We want our own brushless motor for 3 inch racing drones. Pilots buy motors in fours and wreck them steadily, so I expect about 20,000 motors a year. Works cost should stay under 8 euros each, balanced and with the plug on. One motor must serve all four corners, so it has to run equally well either way round. It also has to run smoothly, because vibration upsets the flight controller.

It drives the propeller directly from a three-cell battery, 12.6 V when full. I need 4,000 to 5,200 rpm per volt unloaded and at least 0.025 N m in bursts of two seconds, when the controller limits the battery to 14 A. Between bursts it runs at 5 A for as long as the battery lasts, in the propeller's wash. The propeller pulls up to 3 N. Keep the motor under 10.5 g with leads and plug, the turning part within 21 mm across, and the propeller seat no more than 15 mm above the arm. It will land in wet grass and grit, and hit the ground propeller first.

These things are fixed. The arm is flat and solid under the motor, with four M2 screws on a 9 mm circle that enter 2 mm, or 2.5 mm at worst. The propeller has a 2 mm centre hole and M2 holes on a 5 mm circle; it uses two opposite screws that enter 2 mm, and needs 3 to 5 mm of shaft above its seat. The controller has no position sensor input. Its socket is three-way at 1.25 mm pitch, 45 mm from the motor's axis. We're an ordinary small motor maker: moulding, lathes, presses, grinding, winding and milling in house, with casters, cold headers, platers, heat treaters and the usual catalogue suppliers nearby.

---

**What the flight asks of the motor**

1. At about 4,600 rpm/V, the middle of the range, a full battery gives 4,600 × 12.6 = 58,000 rpm. Torque per ampere is 9.55 / 4,600 = 2.1 mN m, so 14 A gives about 0.03 N m. The parts must carry that torque, 3 N of lift, and blows from above.

**Getting the torque inside 10.5 g**

2. The magnets turn outside the windings. With the magnets inside, the same 3.9 mm depth of slots and back iron would leave an air gap at 6.6 mm radius, even in a stator 21 mm across, as wide as the bell may be. Here it is at 7.1 mm. Torque goes with the square, so the inside rotor loses 14%. It would also need a band to hold its magnets against about 23 N each (0.11 g at 5.7 mm radius). Outside, a steel ring does that and carries the flux too.

3. The bell is 18.6 mm across, not 21. Growing everything in plan would take 9.4 g to about 9.4 × (21/18.6)² = 12 g.

4. The stator is 14 mm across and 4 mm high, with nine teeth facing twelve magnets. Twelve teeth would need another number of magnets and, narrowed in proportion, would shrink the slot's root from 1.4 to 1.0 mm and crowd the wire.

5. The magnets are bought neodymium arcs, 1.25 mm thick, of a 120 °C grade. The air gap is 0.23 mm. Each arc covers 21 of its 30 degrees to reduce cogging, estimated at 0.4 mN m and still to be tested.

**Hitting the speed with whole turns**

6. I estimate 8.6 µWb a tooth. Three coils of 14 turns and six pole pairs give 0.955 × 6 × 42 × 8.6 µWb = 2.07 mV per rad/s, or 4,600 rpm/V in delta; 0.955 is the mean of a sine's top over one of the six steps. In star the same speed needs eight turns, and one turn more or less would shift it by 12%. In delta a turn is worth 7%.

7. Each phase is one unbroken 0.3 mm enamelled wire round three teeth, so there are only three soldered joints.

8. The flux alternates at 58,000 / 60 × 6 = 5.8 kHz. The core is therefore 20 sheets of 0.2 mm silicon steel; 0.35 mm sheet would have three times the eddy loss.

**Holding a bell together at 58,000 rpm**

9. The flux ring is mild steel, 0.8 mm thick and 5 mm long. Its own speed stress is about 23 MPa, and the magnets, at 32 N each (0.11 g at 7.9 mm radius), add 12 × 32 / 2π = 61 N over 4 mm², or 15 MPa: 38 MPa in all from speed.

10. The cap is aluminium 7075-T6, since a steel cap would weigh 2.8 times as much. A spigot centres the ring with a fit from 0.006 mm loose to 0.03 mm tight, and is bonded. It runs on as twelve teeth that space the magnets.

11. Eight spokes leave eight windows for the wash. They are symmetrical, so either direction cools alike. The propeller screws into a 2.2 mm thick hub, so torque never passes through the shaft.

**Keeping the gap even through a crash**

12. Two shielded 2 × 5 × 2.5 mm ball bearings sit 5.2 mm apart, centre to centre. Plain bushes would rub at 6 m/s, and their wear would come out of the 0.23 mm gap.

13. A collar on the shaft takes blows from the cap to the upper bearing and a step in the base. Lift goes through an E-clip and washer to the lower bearing and the step's other side.

14. The journal is 1.99 mm, 0 to 0.012 mm loose in the races. A press fit would push through the balls, because the upper inner race cannot be backed once the lower bearing is in.

**Sharing the foot with screws and leads**

15. The base is aluminium 6061-T6, which also takes heat to the arm. The shaft ends 0.3 mm above the mounting face, so the solid arm needs no hole.

16. Coils and links stay 1.1 mm above the screw holes, which leaves 0.6 mm over a screw that enters 2.5 mm. The joints lie on a shelf between two lobes. A shrunk sleeve straps the leads to a tab with a lip, so a pull spares the solder.

**How the pieces are made at 20,000 a year**

- Cap: turned from bar, with bore and spigot in one chucking, then milled, tapped and anodised with the fits masked. Die casting is cheaper but too weak for these walls.
- Ring: turned from tube and nickel plated. The nickel closes the bore by 0.01 mm, which the fit allows for.
- Shaft: stainless 420, headed from wire, grooved, hardened and ground. The cost aim decides this; turning would cut most of a 3 mm bar away to leave the collar.
- Base: turned, with both bearing seats in one chucking, then milled, tapped and anodised.
- Sheets: stamped in a progressive die and bonded; the stack is powder coated.
- Windings: wound straight on the teeth and varnished.
- Bought: magnets, bearings, clip, washer, leads, sleeves, plug and contacts.

**Order of assembly**

1. Bond and coat the stack, wind it, solder the joints and sleeve them.
2. Press both bearings into the base by their outer races.
3. Bond the stator on the tube, strap the leads, crimp the contacts and latch them in the plug.
4. Press and bond the ring on the cap, then bond in the magnets.
5. Press the shaft into the cap up to its collar, with retaining compound.
6. Balance the bell with epoxy putty between two magnets, to under 5 mg mm.
7. Lower the bell through the bearings. Choose a washer for 0.1 mm of end play and fit the clip.
8. Test insulation, resistance, idle current and speed.

**Check against the brief**

- Mass: met, 9.4 g of the 10.5 g allowed.
- Size: met, 18.6 mm across (limit 21) and 13.2 mm to the seat (limit 15).
- Speed: 4,600 rpm/V worked out from estimated flux; to be tested.
- Torque: about 0.028 N m after core drag; to be tested.
- Lift: 3 N shears the shaft's 0.6 mm land below the clip at only 1.3 MPa. The clip and lower bearing have still to be checked against their catalogue ratings.
- Heat: at an estimated 0.11 ohm, 5 A makes 2.8 W and 14 A makes 22 W in the copper. Core loss comes on top. Whether the magnets stay below their 120 °C must be worked out, then tested.
- Arm: met, but with exactly 2 mm of thread and none spare. A screw that enters 3.1 mm would reach the windings.
- Propeller: met, with 2.2 mm of thread and 4.1 mm of shaft above the seat. The wall between a thread and a window bevel thins to 0.26 mm at the seat; its strength in a crash isn't shown and must be calculated.
- Controller: the plug fits, the 52 mm leads reach, and the motor has no position sensor to connect. **Current is missed**: such plugs are listed for 1 A, and all flight exceeds that. Before release, the plug must give way to leads soldered to the controller, which needs the buyer to accept solder pads in place of the fixed socket. The model still has the plug.
- Either direction: met; swapping two phases reverses it.
- Smoothness: 5 mg mm leaves 0.18 N of shake at 58,000 rpm. The loosest journal lets the 4 g bell sit 0.006 mm off centre, which could add about 0.9 N; the effect in flight is to be tested. If it upsets the controller, shafts must be matched to bearings.
- Crashes, wet and grit: to be tested. Fits and coatings help, but the motor is open, and the blow that the upper bearing can take has yet to be worked out.
- Cost: not costed; quotes must be added up against the 8 euros before release. The headed shaft, stamped sheets and catalogue parts serve it.
- Known weak spot: the tightest ring fit on a hot bell could take the ring's top edge to an estimated 220 MPa, close to the steel's yield of 235 MPa. That is too close for an estimate, so the ring needs a stronger steel before release. To be tested.

design.py (build123d, millimetres) builds the pieces and their assembly, and ends with product, the parts list, where each made piece names the folder of its shop programs. Its other words: bodies: what moves as one, the first standing still; joins: how the copies of a body hold; joints: a tree, each at 0 in the pose drawn; flexible: thin and springy; cables: drawn only; order: each copy with the way it comes from, and how far; show: about six seconds of the product at work; stands: false if it is held, hung or bolted down; mounted: what a wall, door or bench holds; part_of: the larger machine; in_place: wound, tied or threaded where it sits; carries: the load of its use; yearly: how many are made in a year; spec: the ratings, loads, sizes and flows of such a product; tolerances: datums, sizes and fits that matter, by piece.

FILE: design.py
from math import asin, copysign, radians, sqrt, tan

from build123d import *


HEIGHT = 13.2  # mounting face to propeller seat
BELL_D = 18.6
SCREW_D, SCREW_PITCH = 2, 0.4  # M2
PROP_PCD, PROP_ANGLE = 5, 45  # T-mount propeller, M2 on a 5 mm circle
MOUNT_PCD = 9  # drone arm, 4 x M2 on a 9 mm circle
LEAD_ANGLE = 168  # the way that the base's tab points

# Cap; its heights are measured from the propeller seat
CAP_H = 3.8
HUB_D, HUB_STEP, HUB_EDGE, HUB_BLEND, BORE_EDGE = 7.8, 0.4, 0.15, 0.2, 0.1
SPOKE_END_R, SPOKE_END_Z = 8.3, -1.25
BEVEL = 30  # rim chamfer and window bevels, from the axis
RIM_Z, LEDGE_Z = -2, -3
WINDOW_OUT_R, WINDOW_CORNER = 8.35, 0.9
ARMS = 4
# Each window: the way it points, then its opening and the foot of its bevel as (nose's centre, nose's radius, flare)
WINDOWS = [(0, (4.35, 1.6, 13), (5.7, 1.9, 13)), (PROP_ANGLE, (5.85, 0.8, 36), (5.75, 0.2, 45))]
SPIGOT_H, SPIGOT_FIT, SPIGOT_EDGE = 0.7, 0.02, 0.15  # a press fit centres the flux ring, whose nickel makes it 0.01 tighter
COMB_H, POCKET_PLAY = 1, 0.6  # the spigot runs on as twelve teeth that space the magnets; play in degrees
HOLLOW_R, HOLLOW_CORNER = 8, 0.5
HUB_H, CEILING_R, CEILING_Z = 2.2, 4, -2.6  # the underside, 0.5 clear of the coils
BOSS_D, BOSS_Z = 2.8, -3.4  # stops on the shaft's collar
BOSS_BORE, BORE_LEAD = 2.1, 0.05  # the thin boss leads the seat in and is bonded; only the hub is pressed

# Flux ring and magnets
RING_H, RING_EDGE = 5, 0.1
RING_BORE = 17
BOND = 0.04  # room for adhesive on a diameter
POLES, MAGNET_T = 12, 1.25  # north and south in turn, over an air gap of 0.23
MAGNET_ARC, MAGNET_PHASE = 21, 22.5  # 70% of the pitch, at which the pulls of its two edges on the slots cancel
PUTTY_T, PUTTY_H = 0.8, 1.5  # between two magnets; place and amount are found for each bell

# Stator
STATOR_D, STACK, TEETH = 14, 4, 9
SHEET = 0.2
CORE_ANGLE = -50  # from the tab's direction to the slot where the windings start and end
STATOR_BORE, ROOT_R, TOOTH_W = 6.2, 3.8, 1.3
SHOE_R, SLOT_MOUTH, SLOT_CORNER = 6.35, 1, 0.15
EPOXY = 0.1  # the stack's powder coat, which the wire lies on, is drawn as a gap

# Windings: ABCABCABC in delta, 14 turns and 8.6 uWb a tooth: about 4600 rpm/V, 2.1 mNm/A, 0.11 ohm between leads
PHASES = 3
WIRE_D, WIRE_PITCH, LAYER_PITCH = 0.3, 0.34, 0.38
LAYERS = [(0, 1, 2, 3, 4, 5, 6), (5, 4, 3, 2), (3, 4, 5, 6)]  # each turn's place along the tooth; the first and last are half turns
END_TURN, TAIL_BEND = 0.7, 0.4
# Links and tails lie inside the outer layer and no lower, so that all copper stays 1.1 above the frame screws' holes
LINK = [(4.9, 29), (4.6, 37), (4.85, 62), (4.05, 85)]  # bends on the way to the next coil: radius, and angle from the tooth
# Each phase's start and end: its joint, its side in the joint, and its bends (x, y) from there to the coil
STARTS = [(1, 1, []), (0, 1, [(3.6, -1.4)]), (2, -1, [(4.6, -5.6), (3.5, -3.1), (4.8, -0.7), (3.9, 1.05)])]
ENDS = [(0, -1, [(0.2, -4.85), (-1.8, -4.25), (-2.5, -4.2)]), (2, 1, None), (1, -1, [])]
DROP_X = 2.6  # where the tails rise from the joints; one with None for its bends slopes straight up to its coil

# Base
FOOT_D, LOBE_W = 13, 4
FOOT_H, FOOT_FILLET = 2, 2.2  # the drone's screws enter 2, and 2.5 at most, with threadlocker
STACK_BOND = 0.08  # room for adhesive and for the punched bore's scatter, on a diameter
SHOULDER_D, TUBE_EDGE = 6.8, 0.15
BEARING_SEAT, STEP_BORE = 4.99, 4.3  # N7 for MR52ZZ bearings
MOUTH_D, MOUTH_L = 5.2, 0.2  # a cone leads each bearing into its seat
TAB_Y, TAB_END, NOTCH_R = -4.3, 9.5, 0.8  # beside a lobe, so that the joints lie clear of its screw
TAB_Z, TAB_TOP = 0.5, 1.5  # the sleeve clears the drone's arm, and the joints the windings
LIP_L, LIP_Z = 0.3, 0.2  # under the tab's end; the sleeve shrinks in behind it
CHANNEL_W, CHANNEL_H, CHANNEL_ANGLE = 3.4, 1.4, 45  # room for the clip to slide in

# Shaft, MR52ZZ bearings, DIN 6799 clip
SHAFT_D, SHAFT_L, SHAFT_PROUD, SHAFT_TIP = 2, 17, 4.1, 0.4
JOURNAL_D, SHAFT_EDGE = 1.99, 0.1  # ground js5, so that it slides into every MR52ZZ bore (1.992 to 2) with no force on the balls
SEAT_D, SEAT_LEAD = 2.02, 0.3  # s6 in the cap's H7 bore, 0.004 to 0.02 tight
COLLAR_D, COLLAR_T = 2.8, 0.6  # stops the cap, and bears on the upper inner race
BEARING_D, BEARING_W, RACE_D = 5, 2.5, 2.8
SHIELD_D, SHIELD_SUNK, SHIELD_GAP = 4.3, 0.15, 0.05
BALL_D, BALL_PCD, BALL_PLAY = 0.9, 3.3, 0.02
WASHER_D, WASHER_BORE, WASHER_T = 3, 2.05, 0.2  # a thicker or thinner one sets the end play
CLIP_D, CLIP_T, CLIP_MOUTH = 3, 0.3, 1
GROOVE_D, GROOVE_LAND, END_PLAY = 1.2, 0.6, 0.1
GROOVE_W = 0.4  # the narrowest grooving tool, where DIN 6799 has 0.34

# Leads and plug (wire-to-board, 1.25 mm pitch)
LEAD_D, PITCH = 1.1, 1.25
JOINT_X, JOINT_L, JOINT_LAP = 4, 2.5, 2.3  # two winding ends and the lead's stripped core lap side by side in the solder
SLEEVE_T, NOSE_L = 0.2, 0.9  # each joint's own sleeve reaches over the enamel, and over the jacket as far as the lip
PLUG_L, PLUG_T, PLUG_W, PLUG_EDGE = 3.8, 2.5, 4.25, 0.12
FLANGE_L, FLANGE_T, FLANGE_W = 0.6, 3.2, 5.2
RIB_END, RIB_T, RIB_H = 3.4, 0.8, 0.3
RELIEF = (0.7, 1.7, 0.3)
PIN_SLOT, PIN_X, PIN_LEAD = (0.8, 0.4), 0.2, 0.1
CONTACT, CONTACT_T, PLUG_WALL = (1.5, 3, 0.95), 0.12, 0.4

SHEETS = round(STACK / SHEET)
RING_Z = HEIGHT - CAP_H - RING_H
STACK_Z = HEIGHT - CAP_H - SPIGOT_H - STACK
TUBE_TOP = HEIGHT + BOSS_Z - COLLAR_T
SHAFT_Z = HEIGHT + SHAFT_PROUD - SHAFT_L
CLIP_Z = SHAFT_Z + GROOVE_LAND + END_PLAY
BEARING_ZS = (CLIP_Z + CLIP_T + WASHER_T, TUBE_TOP - BEARING_W)
SPIGOT_D = RING_BORE + SPIGOT_FIT
COMB_Z = -CAP_H - SPIGOT_H - COMB_H
POLE_ANGLE = 360 / POLES
TUBE_D = STATOR_BORE - STACK_BOND
COLLAR_Z = TUBE_TOP - SHAFT_Z
SEAT_END = SHAFT_L - SHAFT_PROUD
LIP_X = TAB_END - LIP_L
RIM_EDGE_Z = SPOKE_END_Z - (BELL_D / 2 - SPOKE_END_R) / tan(radians(BEVEL))
TOOTH_ANGLE = 360 / TEETH
TAIL_Z = STACK_Z - END_TURN - (len(LAYERS) - 1) * LAYER_PITCH
SLEEVED_D = LEAD_D + 2 * SLEEVE_T
JOINT_Z = TAB_TOP + SLEEVED_D / 2
JACKET_X = JOINT_X + JOINT_L
LANES = (TAB_Y + SLEEVED_D, TAB_Y, TAB_Y - SLEEVED_D)
TAB_W = LANES[0] - LANES[-1]
NOTCH_Y = LANES[0] + NOTCH_R
NOTCH_X = MOUNT_PCD / 2 + sqrt((LOBE_W / 2 + NOTCH_R) ** 2 - NOTCH_Y ** 2)
WAYS = (PITCH, 0, -PITCH)
UP = (Align.CENTER, Align.CENTER, Align.MIN)
FORWARD = (Align.CENTER, Align.MAX, Align.CENTER)


def wedge(centre, radius, flare):
    """A round nose on the x axis, with two flanks that flare out past the bell."""
    nose = Vector(centre, 0) + Vector(radius, 0).rotate(Axis.Z, 90 + flare)
    far = nose + Vector(BELL_D / 3, 0).rotate(Axis.Z, flare)
    with BuildSketch() as shape:
        with BuildLine():
            Polyline(nose, far, (far.X, -far.Y), (nose.X, -nose.Y))
            ThreePointArc(nose, (centre - radius, 0), (nose.X, -nose.Y))
        make_face()
    return shape.sketch


def window(opening):
    with BuildSketch() as shape:
        add(wedge(*opening))
        Circle(WINDOW_OUT_R, mode=Mode.INTERSECT)
        fillet(shape.vertices().filter_by(lambda v: v.X > opening[0] and abs(v.Y) > opening[1]), WINDOW_CORNER)
    return shape.sketch


def cap_outline():
    """The turned outside, (radius, z), from the seat to the spigot's root."""
    return [(HUB_D / 2 - HUB_EDGE, 0), (HUB_D / 2, -HUB_EDGE), (HUB_D / 2, -HUB_STEP), (SPOKE_END_R, SPOKE_END_Z),
            (BELL_D / 2, RIM_EDGE_Z), (BELL_D / 2, -CAP_H), (SPIGOT_D / 2, -CAP_H)]


def make_cap():
    """Hub, four forked arms and rim. A large window lies between two arms, a small one in each fork."""
    with BuildPart() as cap:
        with BuildSketch(Plane.XZ) as section:
            Polygon((SHAFT_D / 2, -BORE_EDGE), (SHAFT_D / 2 + BORE_EDGE, 0), *cap_outline(), (SPIGOT_D / 2, COMB_Z), (HOLLOW_R, COMB_Z),
                    (HOLLOW_R, CEILING_Z), (CEILING_R, -HUB_H), (BOSS_D / 2, -HUB_H), (BOSS_D / 2, BOSS_Z),
                    (BOSS_BORE / 2, BOSS_Z), (BOSS_BORE / 2, -HUB_H - BORE_LEAD), (SHAFT_D / 2, -HUB_H), align=None)
            for r, z, radius in (HOLLOW_R, CEILING_Z, HOLLOW_CORNER), (BOSS_D / 2, -HUB_H, HOLLOW_CORNER), (HUB_D / 2, -HUB_STEP, HUB_BLEND):
                fillet(section.vertices().sort_by_distance((r, z))[0], radius)
            chamfer(section.vertices().sort_by_distance((SPIGOT_D / 2, COMB_Z))[0], SPIGOT_EDGE)
        revolve(axis=Axis.Z)
        with BuildSketch(Plane.XY.offset(COMB_Z)):  # a pocket for each magnet
            with PolarLocations(0, POLES, MAGNET_PHASE):
                Polygon((0, 0), *(Vector(BELL_D / 2, 0).rotate(Axis.Z, way * (MAGNET_ARC + POCKET_PLAY) / 2) for way in (-1, 1)), align=None)
            Circle(BOSS_D / 2, mode=Mode.SUBTRACT)
        extrude(amount=COMB_H, mode=Mode.SUBTRACT)
        for angle, opening, (centre, radius, flare) in WINDOWS:
            with BuildSketch(Plane.XY.offset(LEDGE_Z)):
                with PolarLocations(0, ARMS, angle):
                    add(window(opening))
            extrude(amount=-LEDGE_Z, mode=Mode.SUBTRACT)
            # One bevel from the rim's level up through the hub, as a chamfer mill cuts it
            foot = Pos(Z=RIM_Z) * wedge(centre, radius, flare)
            top = wedge(centre, radius - RIM_Z * tan(radians(BEVEL)), flare)
            bevel = loft([foot, top], ruled=True, mode=Mode.PRIVATE)
            with PolarLocations(0, ARMS, angle):
                add(bevel, mode=Mode.SUBTRACT)
        with PolarLocations(PROP_PCD / 2, ARMS, PROP_ANGLE):
            Hole(SCREW_D / 2)
    return cap.part


def make_flux_ring():
    with BuildPart() as ring:
        Cylinder(BELL_D / 2, RING_H, align=UP)
        chamfer(ring.edges().filter_by(GeomType.CIRCLE), RING_EDGE)
        Hole(RING_BORE / 2)
        chamfer(ring.edges().group_by(Axis.Z)[-1].sort_by(SortBy.RADIUS)[0], RING_EDGE)
    return ring.part


def ring_lining(outer_d, thickness, height, arc):
    with BuildPart() as lining:
        with BuildSketch(Plane.XZ.rotated((0, 0, -arc / 2))):
            with Locations((outer_d / 2, 0)):
                Rectangle(thickness, height, align=(Align.MAX, Align.MIN))
        revolve(axis=Axis.Z, revolution_arc=arc)
    return lining.part


def make_magnet():
    return ring_lining(RING_BORE - BOND, MAGNET_T, STACK, MAGNET_ARC)


def make_balancing_putty():
    return ring_lining(RING_BORE, PUTTY_T, PUTTY_H, POLE_ANGLE - MAGNET_ARC)


def make_shaft():
    with BuildPart() as shaft:
        Cylinder(JOURNAL_D / 2, COLLAR_Z, align=UP)
        chamfer(shaft.edges().sort_by(Axis.Z)[0], SHAFT_EDGE)
        with Locations((0, 0, COLLAR_Z)):
            Cylinder(SHAFT_D / 2, SHAFT_L - COLLAR_Z, align=UP)
            fillet(shaft.edges().sort_by(Axis.Z)[-1], SHAFT_TIP)
            Cylinder(COLLAR_D / 2, COLLAR_T, align=UP)
            Cylinder(SEAT_D / 2, SEAT_END - SEAT_LEAD - COLLAR_Z, align=UP)
        with Locations((0, 0, SEAT_END - SEAT_LEAD)):
            Cone(SEAT_D / 2, SHAFT_D / 2, SEAT_LEAD, align=UP)
        with BuildSketch(Plane.XY.offset(GROOVE_LAND)):
            Circle(SHAFT_D)
            Circle(GROOVE_D / 2, mode=Mode.SUBTRACT)
        extrude(amount=GROOVE_W, mode=Mode.SUBTRACT)
    return shaft.part


def lobes():
    with BuildSketch() as cross:
        with PolarLocations(0, 2, angular_range=180):
            SlotOverall(FOOT_D, LOBE_W)
        fillet(cross.vertices().sort_by_distance((0, 0))[:4], FOOT_FILLET)
    return cross.sketch


def foot_outline():
    """Four lobes; a shelf between two of them carries the joints, and runs on as the tab that the leads are strapped to."""
    with BuildSketch() as foot:
        add(lobes())
        with Locations((0, TAB_Y)):
            Rectangle(TAB_END, TAB_W, align=(Align.MIN, Align.CENTER))
        fillet(foot.vertices().sort_by_distance((LOBE_W / 2, TAB_Y - TAB_W / 2))[0], FOOT_FILLET)
        Polygon((0, 0), (0, TAB_Y), (NOTCH_X, TAB_Y), (NOTCH_X, NOTCH_Y), (MOUNT_PCD / 2, 0), align=None)
        with Locations((NOTCH_X, NOTCH_Y)):  # the sleeve passes between tab and lobe
            Circle(NOTCH_R, mode=Mode.SUBTRACT)
    return foot.sketch


def make_base():
    with BuildPart() as base:
        extrude(foot_outline(), TAB_TOP)
        extrude(lobes(), FOOT_H)
        Cylinder(SHOULDER_D / 2, STACK_Z, align=UP)
        Cylinder(TUBE_D / 2, TUBE_TOP, align=UP)
        chamfer(base.edges().sort_by(Axis.Z)[-1], TUBE_EDGE)
        with BuildSketch(Plane.XZ):  # two seats, the step between them, and their mouths
            mouth, seat, step, lower, upper = MOUTH_D / 2, BEARING_SEAT / 2, STEP_BORE / 2, BEARING_ZS[0] + BEARING_W, BEARING_ZS[1]
            Polygon((0, 0), (mouth, 0), (mouth, CHANNEL_H), (seat, CHANNEL_H + MOUTH_L), (seat, lower), (step, lower),
                    (step, upper), (seat, upper), (seat, TUBE_TOP - MOUTH_L), (mouth, TUBE_TOP), (0, TUBE_TOP), align=None)
        revolve(axis=Axis.Z, mode=Mode.SUBTRACT)
        Box(FOOT_D, CHANNEL_W, CHANNEL_H, rotation=(0, 0, CHANNEL_ANGLE), align=UP, mode=Mode.SUBTRACT)
        with Locations((FOOT_D / 2, TAB_Y)):
            for end, depth in (TAB_END, LIP_Z), (LIP_X, TAB_Z):
                Box(end - FOOT_D / 2, LOBE_W, depth, align=(Align.MIN, Align.CENTER, Align.MIN), mode=Mode.SUBTRACT)
        with PolarLocations(MOUNT_PCD / 2, 4):
            Hole(SCREW_D / 2)
    return base.part


def slot_corners():
    """One winding slot on the +x axis; its mouth runs out past the rim."""
    root, heel = (Vector(r, -TOOTH_W / 2).rotate(Axis.Z, TOOTH_ANGLE / 2) for r in (ROOT_R, SHOE_R))
    lip = (heel.X + (heel.Y - SLOT_MOUTH / 2) * tan(radians(TOOTH_ANGLE / 2)), SLOT_MOUTH / 2)
    half = [(root.X, root.Y), (heel.X, heel.Y), lip, (STATOR_D / 2 + 2 * SLOT_CORNER, SLOT_MOUTH / 2)]
    return [(x, -y) for x, y in half] + half[::-1]


def make_lamination():
    with BuildSketch() as slot:
        Polygon(*slot_corners(), align=None)
        fillet(slot.vertices(), SLOT_CORNER)
    with BuildPart() as lamination:
        with BuildSketch():
            Circle(STATOR_D / 2)
            Circle(STATOR_BORE / 2, mode=Mode.SUBTRACT)
            with PolarLocations(0, TEETH):
                add(slot.sketch, mode=Mode.SUBTRACT)
        extrude(amount=SHEET)
    return lamination.part


def tooth_angle(tooth):
    return CORE_ANGLE + (tooth + 0.5) * TOOTH_ANGLE


def coil(tooth):
    """One coil: where it starts, its end turns as half circles (start, middle, end), and where it ends."""
    legs = []
    for layer, places in enumerate(LAYERS):
        side, rise = (TOOTH_W + WIRE_D) / 2 + EPOXY + layer * LAYER_PITCH, STACK / 2 + END_TURN + layer * LAYER_PITCH
        for place in places:
            x = ROOT_R + EPOXY + WIRE_D / 2 + place * WIRE_PITCH
            legs += [(Vector(x, way * side, STACK_Z + STACK / 2).rotate(Axis.Z, tooth_angle(tooth)), way * rise) for way in (1, -1)]
    legs, arcs = legs[1:-1], []
    for (a, _), (b, rise) in zip(legs, legs[1:]):
        straight = Vector(0, 0, rise - copysign((b - a).length / 2, rise))
        arcs.append((a + straight, (a + b) / 2 + Vector(0, 0, rise), b + straight))
    return legs[0][0], arcs, legs[-1][0]


def leaving(leg):
    """From the first or last leg of a coil down to the level of the links."""
    return [leg, Vector(leg.X, leg.Y, TAIL_Z)]


def tail(lane, side, way):
    """The corners of a wire's end, from inside its joint toward the coil."""
    y = LANES[lane] + side * WIRE_PITCH / 2
    raised = [] if way is None else [(DROP_X, y), *way]
    return [Vector(JOINT_X + JOINT_LAP, y, JOINT_Z), Vector(DROP_X, y, JOINT_Z), *(Vector(*corner, TAIL_Z) for corner in raised)]


def rounded(corners):
    with BuildLine() as path:
        FilletPolyline(*corners, radius=TAIL_BEND)
    return [(e @ 0, e @ 0.5, e @ 1) for e in path.wire().order_edges().filter_by(GeomType.CIRCLE)]


def winding_path(phase):
    """One unbroken wire from a joint, round three teeth, to the joint where the next phase starts: start, bends, end."""
    corners, last_tail = tail(*STARTS[phase]), tail(*ENDS[phase])
    start, bends = corners[0], []
    for tooth in range(phase, TEETH, PHASES):
        first, turns, final = coil(tooth)
        bends += rounded(corners + leaving(first)[::-1]) + turns
        corners = leaving(final) + [Vector(r, 0, TAIL_Z).rotate(Axis.Z, tooth_angle(tooth) + angle) for r, angle in LINK]
    return start, bends + rounded(leaving(final) + last_tail[::-1]), last_tail[0]


def make_winding(phase):
    start, bends, end = winding_path(phase)
    with BuildPart() as winding:
        with BuildLine() as path:
            add([Edge.make_three_point_arc(*bend) for bend in bends])
            add([Edge.make_line(a, b) for a, b in zip([start, *(bend[2] for bend in bends)], [*(bend[0] for bend in bends), end])])
        with BuildSketch(Plane(start, z_dir=(-1, 0, 0))):
            Circle(WIRE_D / 2)
        sweep(path=path.wire())
    return winding.part


def make_winding_a():
    return make_winding(0)


def make_winding_b():
    return make_winding(1)


def make_winding_c():
    return make_winding(2)


def make_inner_race():
    with BuildPart() as race:
        Cylinder(RACE_D / 2, BEARING_W, align=UP)
        Hole(SHAFT_D / 2)
        with Locations((0, 0, BEARING_W / 2)):
            Torus(BALL_PCD / 2, BALL_D / 2 + BALL_PLAY, mode=Mode.SUBTRACT)
    return race.part


def make_outer_race():
    """With its shields, and the balls as one ring."""
    with BuildPart() as race:
        Cylinder(BEARING_D / 2, BEARING_W, align=UP)
        Hole(RACE_D / 2 + SHIELD_GAP)
        with Locations((0, 0, BEARING_W / 2)):
            Torus(BALL_PCD / 2, BALL_D / 2)
        with Locations((0, 0, 0), (0, 0, BEARING_W - SHIELD_SUNK)):
            Cylinder(SHIELD_D / 2, SHIELD_SUNK, align=UP, mode=Mode.SUBTRACT)
    return race.part


def make_thrust_washer():
    with BuildPart() as washer:
        Cylinder(WASHER_D / 2, WASHER_T, align=UP)
        Hole(WASHER_BORE / 2)
    return washer.part


def make_clip():
    # The E-clip's three lugs are drawn as one bore
    with BuildPart() as clip:
        with BuildSketch():
            Circle(CLIP_D / 2)
            Circle(GROOVE_D / 2, mode=Mode.SUBTRACT)
            Rectangle(CLIP_D, CLIP_MOUTH, align=(Align.MIN, Align.CENTER), mode=Mode.SUBTRACT)
        extrude(amount=CLIP_T)
    return clip.part


def make_phase_joint():
    """The solder, with the lead's stripped core in it."""
    with BuildPart() as joint:
        with BuildSketch(Plane.YZ):
            Circle(LEAD_D / 2)
        extrude(amount=JOINT_L)
        with BuildSketch(Plane.YZ):
            SlotCenterToCenter(WIRE_PITCH, WIRE_PITCH)
        extrude(amount=JOINT_LAP, mode=Mode.SUBTRACT)
    return joint.part


def make_joint_sleeve():
    """Over the solder and the lead's jacket; its nose is shrunk down on the two enamelled wires."""
    bore = [(-NOSE_L, WIRE_PITCH), (-NOSE_L / 2, WIRE_PITCH), (0, LEAD_D / 2), (LIP_X - JOINT_X, LEAD_D / 2)]
    with BuildPart() as sleeve:
        with BuildSketch():
            Polygon(*bore, *((x, r + SLEEVE_T) for x, r in reversed(bore)), align=None)
        revolve(axis=Axis.X)
    return sleeve.part


def make_lead_sleeve():
    """Round the tab and the three sleeved jackets, from the solder's end to the lip."""
    radius = SLEEVED_D / 2
    lean = asin(radius / (JOINT_Z - TAB_Z))
    flare = (JOINT_Z + radius - TAB_Z) * tan(lean)
    with BuildSketch() as bore:
        Polygon((0, TAB_Z), (TAB_W / 2, TAB_Z), (TAB_W / 2 + flare, JOINT_Z + radius), (0, JOINT_Z + radius), align=None)
        fillet(bore.vertices().sort_by(Axis.X)[-1], radius)
        mirror(about=Plane.YZ)
    with BuildPart() as sleeve:
        with BuildSketch(Plane.YZ):
            add(bore.sketch)
            offset(amount=SLEEVE_T)
            add(bore.sketch, mode=Mode.SUBTRACT)
        extrude(amount=LIP_X - JACKET_X)
    return sleeve.part

def make_plug_housing():
    """The wires enter at y = 0, the header's pins at y = -PLUG_L; the three ways lie along z."""
    with BuildPart() as plug:
        Box(PLUG_T, PLUG_L, PLUG_W, align=FORWARD)
        Box(FLANGE_T, FLANGE_L, FLANGE_W, align=FORWARD)
        fillet(plug.edges().filter_by(Axis.Y), PLUG_EDGE)
        with BuildSketch(Plane.YZ) as ribs:  # guide ribs with a lead-in
            with Locations((-RIB_END / 2, 0)):
                Rectangle(RIB_END, PLUG_W + 2 * RIB_H)
            chamfer(ribs.vertices().group_by(Axis.X)[0], RIB_H)
        extrude(amount=RIB_T / 2, both=True)
        with Locations((PLUG_T / 2, -PLUG_L / 2, 0)):  # friction lock
            Cylinder(RIB_H, PLUG_W - 2 * RIB_H)
        with Locations(*[((RELIEF[0] - PLUG_T) / 2, -FLANGE_L, s * (PLUG_W - RELIEF[2]) / 2) for s in (-1, 1)]):
            Box(*RELIEF, align=FORWARD, mode=Mode.SUBTRACT)
        with Locations(*[(PIN_X, 0, z) for z in WAYS]):
            Box(PIN_SLOT[0], PLUG_L, PIN_SLOT[1], align=FORWARD, mode=Mode.SUBTRACT)
            Box(LEAD_D, PLUG_WALL, LEAD_D, align=FORWARD, mode=Mode.SUBTRACT)
            with Locations((0, -PLUG_WALL, 0)):  # each contact latches behind a step
                Box(*CONTACT, align=FORWARD, mode=Mode.SUBTRACT)
        chamfer([e for mouth in plug.faces().sort_by(Axis.Y)[0].inner_wires() for e in mouth.edges()], PIN_LEAD)
    return plug.part


def make_contact():
    with BuildPart() as contact:
        Box(*CONTACT, align=FORWARD)
        offset(amount=-CONTACT_T, openings=contact.faces().sort_by(Axis.Y)[0])
    return contact.part


# Where the stator, the plug and the three silicone leads lie
STATOR = Rot(Z=LEAD_ANGLE)
CORE = STATOR * Rot(Z=CORE_ANGLE)
PLUG = Pos(-46.6, -11.6, 2.9) * Rot(Z=-2) * Rot(Y=13)
ROUTES = [
    [(-11, 5.6, 2.9), (-13.9, 7.1, 4.1), (-18.3, 9.3, 4.3), (-25.2, 8, 4.2), (-32.5, 5.5, 4.1), (-39.4, 1.9, 4.1), (-42.7, -2.1, 4.2), (-44.8, -7, 4.2)],
    [(-10.8, 6.8, 2.1), (-13.7, 7.7, 2.7), (-18.1, 8.8, 2.9), (-25.1, 7.9, 2.9), (-32.4, 5.3, 2.9), (-39.4, 1.9, 2.9), (-42.7, -2, 3), (-44.8, -6.8, 3)],
    [(-10.4, 8.1, 1.6), (-13.3, 9.2, 1.2), (-17.9, 9.5, 1.1), (-24.9, 8.1, 1), (-32.3, 4.9, 0.9), (-39.2, 0.9, 1), (-42.7, -2.4, 1.4), (-44.8, -6.5, 1.7)]]


def lead(lane, route, way):
    """From a phase joint, straight through the sleeves, to its contact, with the heading at each point."""
    held = [(STATOR * Pos(x, lane, JOINT_Z)).position for x in (JACKET_X, LIP_X)]
    points = [*held, *map(Vector, route), (PLUG * Pos(PIN_X, -PLUG_WALL, way)).position]
    headings = [*[STATOR.x_axis.direction] * len(held), *[(b - a).normalized() for a, b in zip(points[1:], points[3:])], -PLUG.y_axis.direction]
    return {"d": LEAD_D, "finish": "#2c3038 rubber", "through": [["stator", list(p), list(h)] for p, h in zip(points, headings)]}


if __name__ == "__main__":
    lamination, magnet, joint, contact = make_lamination(), make_magnet(), make_phase_joint(), make_contact()
    inner_race, outer_race, joint_sleeve = make_inner_race(), make_outer_race(), make_joint_sleeve()
    assembly = Compound(children=[
        STATOR * make_base(),  # Base-1
        *[Pos(Z=z) * outer_race for z in BEARING_ZS],  # Outer race
        *[Pos(Z=z) * inner_race for z in BEARING_ZS],  # Inner race
        *[CORE * Pos(Z=STACK_Z + k * SHEET) * lamination for k in (0, SHEETS - 1)],  # End lamination
        *[CORE * Pos(Z=STACK_Z + k * SHEET) * lamination for k in range(1, SHEETS - 1)],  # Lamination
        STATOR * make_winding_a(),  # Winding A-1
        STATOR * make_winding_b(),  # Winding B-1
        STATOR * make_winding_c(),  # Winding C-1
        *[STATOR * Pos(JOINT_X, y, JOINT_Z) * joint for y in LANES],  # Phase joint
        *[STATOR * Pos(JOINT_X, y, JOINT_Z) * joint_sleeve for y in LANES],  # Joint sleeve
        STATOR * Pos(JACKET_X, TAB_Y) * make_lead_sleeve(),  # Lead sleeve-1
        PLUG * make_plug_housing(),  # Plug housing-1
        *[PLUG * Pos(PIN_X, -PLUG_WALL, z) * contact for z in WAYS],  # Contact
        Pos(Z=HEIGHT) * make_cap(),  # Cap-1
        Pos(Z=RING_Z) * make_flux_ring(),  # Flux ring-1
        *[Rot(Z=MAGNET_PHASE + k * POLE_ANGLE) * Pos(Z=STACK_Z) * magnet for k in range(POLES)],  # Magnet
        Rot(Z=MAGNET_PHASE + POLE_ANGLE / 2) * Pos(Z=STACK_Z) * make_balancing_putty(),  # Balancing putty-1
        Pos(Z=SHAFT_Z) * make_shaft(),  # Shaft-1
        Pos(Z=CLIP_Z + CLIP_T) * make_thrust_washer(),  # Thrust washer-1
        STATOR * Rot(Z=CHANNEL_ANGLE) * Pos(Z=CLIP_Z) * make_clip(),  # Clip-1
    ])

SHEET_COPIES = ["End lamination-1", *[f"Lamination-{k}" for k in range(1, SHEETS - 1)], "End lamination-2"]
MAGNETS = [f"Magnet-{k + 1}" for k in range(POLES)]
WINDINGS = [f"Winding {p}-1" for p in "ABC"]
JOINTS = [f"Phase joint-{k + 1}" for k in range(PHASES)]
JOINT_SLEEVES = [f"Joint sleeve-{k + 1}" for k in range(PHASES)]
CONTACTS = [f"Contact-{k + 1}" for k in range(PHASES)]
BEARING = "ball bearing MR52ZZ, 2 x 5 x 2.5"
CONNECTOR = "wire-to-board plug, 3 ways, 1.25 mm pitch, with crimp contacts"
ABOVE, BELOW, OUTWARD = [0, 0, 1], [0, 0, -1], list(STATOR.x_axis.direction)


def tapped(pcd, start, z0, z1):
    return [{"male": False, "d": SCREW_D, "pitch": SCREW_PITCH, "from": [p.position.X, p.position.Y, z0], "to": [p.position.X, p.position.Y, z1]}
            for p in PolarLocations(pcd / 2, 4, start)]


product = {
    "name": "Brushless outrunner motor 1404",
    "yearly": 20000,
    "part_of": "racing drone",
    "pieces": {
        "Cap": {"folder": "cap", "material": "aluminium 7075-T6", "finish": "#00a8d0 anodised", "threads": tapped(PROP_PCD, PROP_ANGLE, 0, -HUB_H)},
        "Flux ring": {"folder": "flux_ring", "material": "mild steel S235", "finish": "nickel"},
        "Shaft": {"folder": "shaft", "material": "stainless steel 420", "finish": "stainless steel"},
        "Base": {"folder": "base", "material": "aluminium 6061-T6", "finish": "black anodised", "threads": tapped(MOUNT_PCD, 0, 0, FOOT_H)},
        "Lamination": {"folder": "lamination", "material": "electrical steel M270-35A", "finish": "steel"},
        # M270-35A only stands in for the steel here, as it is 0.35 mm thick; the 0.2 mm sheet is ordered in a thin grade such as NO20
        # The same sheet; the green epoxy coats the bonded stack, on both ends and in the slots, but not where it seats
        "End lamination": {"folder": "lamination", "material": "electrical steel M270-35A", "finish": "#4d6142 paint"},
        **{f"Winding {p}": {"folder": f"winding_{p.lower()}", "material": "copper", "finish": "copper", "flexible": True} for p in "ABC"},
        "Magnet": {"bought": "neodymium arc magnet N48H, 120 C, magnetised radially, 4 x 1.25, 21 degrees", "material": "neodymium", "finish": "nickel", "grams": 0.11},
        "Balancing putty": {"bought": "two-part epoxy balancing putty, 150 C", "material": "epoxy resin", "finish": "#2f7f9f plastic", "grams": 0.003},
        "Outer race": {"bought": BEARING, "material": "bearing steel", "finish": "steel", "grams": 0.14},
        "Inner race": {"bought": BEARING, "material": "bearing steel", "finish": "steel", "grams": 0.05},
        "Thrust washer": {"bought": "brass shim washer 2 x 3 x 0.2", "material": "brass", "finish": "brass"},
        "Clip": {"bought": "E-clip DIN 6799, groove 1.2", "material": "spring steel", "finish": "blackened steel", "flexible": True},
        # Two wire ends and a lead, lapped and soldered by hand; only the solder is bought
        "Phase joint": {"bought": "solder Sn99Cu1", "material": "tin solder", "finish": "tin"},
        "Joint sleeve": {"bought": "thin-wall heat-shrink tube 1.2, 2:1, 150 C", "material": "polyolefin", "finish": "black plastic", "flexible": True},
        "Lead sleeve": {"bought": "thin-wall heat-shrink tube 4.8, 2:1, 150 C", "material": "polyolefin", "finish": "black plastic", "flexible": True},
        # The plug that the drone's controller takes; it is listed for 1 A, and all flight runs it above that, so before release it must give way to soldered leads, which the buyer has yet to accept
        "Plug housing": {"bought": CONNECTOR, "material": "PA6", "finish": "#e4e6dc plastic"},
        "Contact": {"bought": CONNECTOR, "material": "phosphor bronze", "finish": "tin"},
    },
    "tolerances": {"Cap": {"features": [{"at": [SPIGOT_D / 2, 0, -CAP_H - SPIGOT_H / 2], "size": "h7"}]},
                   "Shaft": {"features": [{"at": [JOURNAL_D / 2, 0, COLLAR_Z / 2], "size": "js5"}]},
                   "Flux ring": {"features": [{"at": [RING_BORE / 2, 0, RING_H / 2], "size": "H7"}]}},  # before plating
    "bodies": {"stator": ["Base-1"],
               "rotor": ["Cap-1", "Flux ring-1", *MAGNETS, "Balancing putty-1", "Shaft-1", "Inner race-1", "Inner race-2", "Thrust washer-1", "Clip-1"]},
    "joins": [
        ["Outer race-1", "Base-1", "press"], ["Outer race-2", "Base-1", "press"],  # with retaining compound
        *[[a, b, "glue"] for a, b in zip(SHEET_COPIES, SHEET_COPIES[1:])],
        *[[sheet, "Base-1", "glue"] for sheet in SHEET_COPIES],
        *[[wire, "End lamination-2", "glue"] for wire in WINDINGS],  # wound round the whole stack and varnished
        *[[wire, JOINTS[lane], "solder"] for tails in (STARTS, ENDS) for wire, (lane, *_) in zip(WINDINGS, tails)],
        *[[sleeve, joint, "crimp"] for sleeve, joint in zip(JOINT_SLEEVES, JOINTS)],  # shrunk in place by heat
        ["Lead sleeve-1", "Base-1", "crimp"],  # shrunk likewise; it straps the three jackets to the tab
        ["Shaft-1", "Cap-1", "press"], ["Shaft-1", "Cap-1", "glue"], ["Flux ring-1", "Cap-1", "press"], ["Flux ring-1", "Cap-1", "glue"],
        *[[magnet, "Flux ring-1", "glue"] for magnet in MAGNETS], ["Balancing putty-1", "Flux ring-1", "glue"],
        ["Clip-1", "Shaft-1", "snap"],
    ],
    "joints": [{"name": "spin", "type": "hinge", "on": "stator", "moves": "rotor", "at": [0, 0, TUBE_TOP], "axis": [0, 0, 1]}],
    "cables": [lead(*each) for each in zip(LANES, ROUTES, WAYS)],
    "order": [
        {"put": ["Base-1"]},
        {"put": ["Outer race-1", "Inner race-1"], "from": BELOW, "travel": 6},
        {"put": ["Outer race-2", "Inner race-2"], "from": ABOVE, "travel": 6},
        {"group": "core", "steps": [{"put": SHEET_COPIES[:1]}, *[{"put": [sheet], "from": ABOVE, "travel": 2} for sheet in SHEET_COPIES[1:]],
                                    *[{"put": [wire], "in_place": "wound"} for wire in WINDINGS],
                                    *[{"put": [copy], "from": OUTWARD, "travel": 7} for copy in JOINTS + JOINT_SLEEVES]]},
        {"put": ["@core"], "from": ABOVE, "travel": 10},  # turned so that the sleeved joints lie on the tab
        {"put": ["Lead sleeve-1"], "from": OUTWARD, "travel": 5},
        # Each contact is crimped on its lead, then pushed into the housing until it latches
        {"put": ["Plug housing-1", *CONTACTS], "from": [0, -1, 0], "travel": 5},
        {"group": "bell", "steps": [{"put": ["Cap-1"]}, {"put": ["Flux ring-1"], "from": BELOW, "travel": 5},
                                    {"put": MAGNETS, "from": BELOW, "travel": 6}, {"put": ["Shaft-1"], "from": BELOW, "travel": 10},
                                    # The bell is spun on a balancing machine, and putty is added until under 5 mg mm is left
                                    {"put": ["Balancing putty-1"], "from": BELOW, "travel": 3}]},
        {"put": ["@bell"], "from": ABOVE, "travel": 12},
        {"put": ["Thrust washer-1"], "from": BELOW, "travel": 3},
        {"put": ["Clip-1"], "from": list(-(STATOR * Rot(Z=CHANNEL_ANGLE)).x_axis.direction), "travel": 8},
    ],
    "show": [{"move": {"spin": 180}, "seconds": 2}, {"move": {"spin": 1440}, "seconds": 4, "steady": True}],
    "carries": [{"on": ["Cap-1"], "newtons": 3, "way": ABOVE}],
    "mounted": ["Base-1"],
    "stands": False,
    # Peak ratings, 14 A for two seconds; 5 A for good in the propeller's wash. The drone's controller commutates and limits the current
    "spec": {"volts": 12.6, "watts": 180, "grams": 9.4,
             "mates": [["Base-1", "PCD 9"], ["Base-1", "M2"], ["Cap-1", "PCD 5"], ["Cap-1", "M2"]],
             "loads": [{"joint": "spin", "newton_metres": 0.03}]},
}
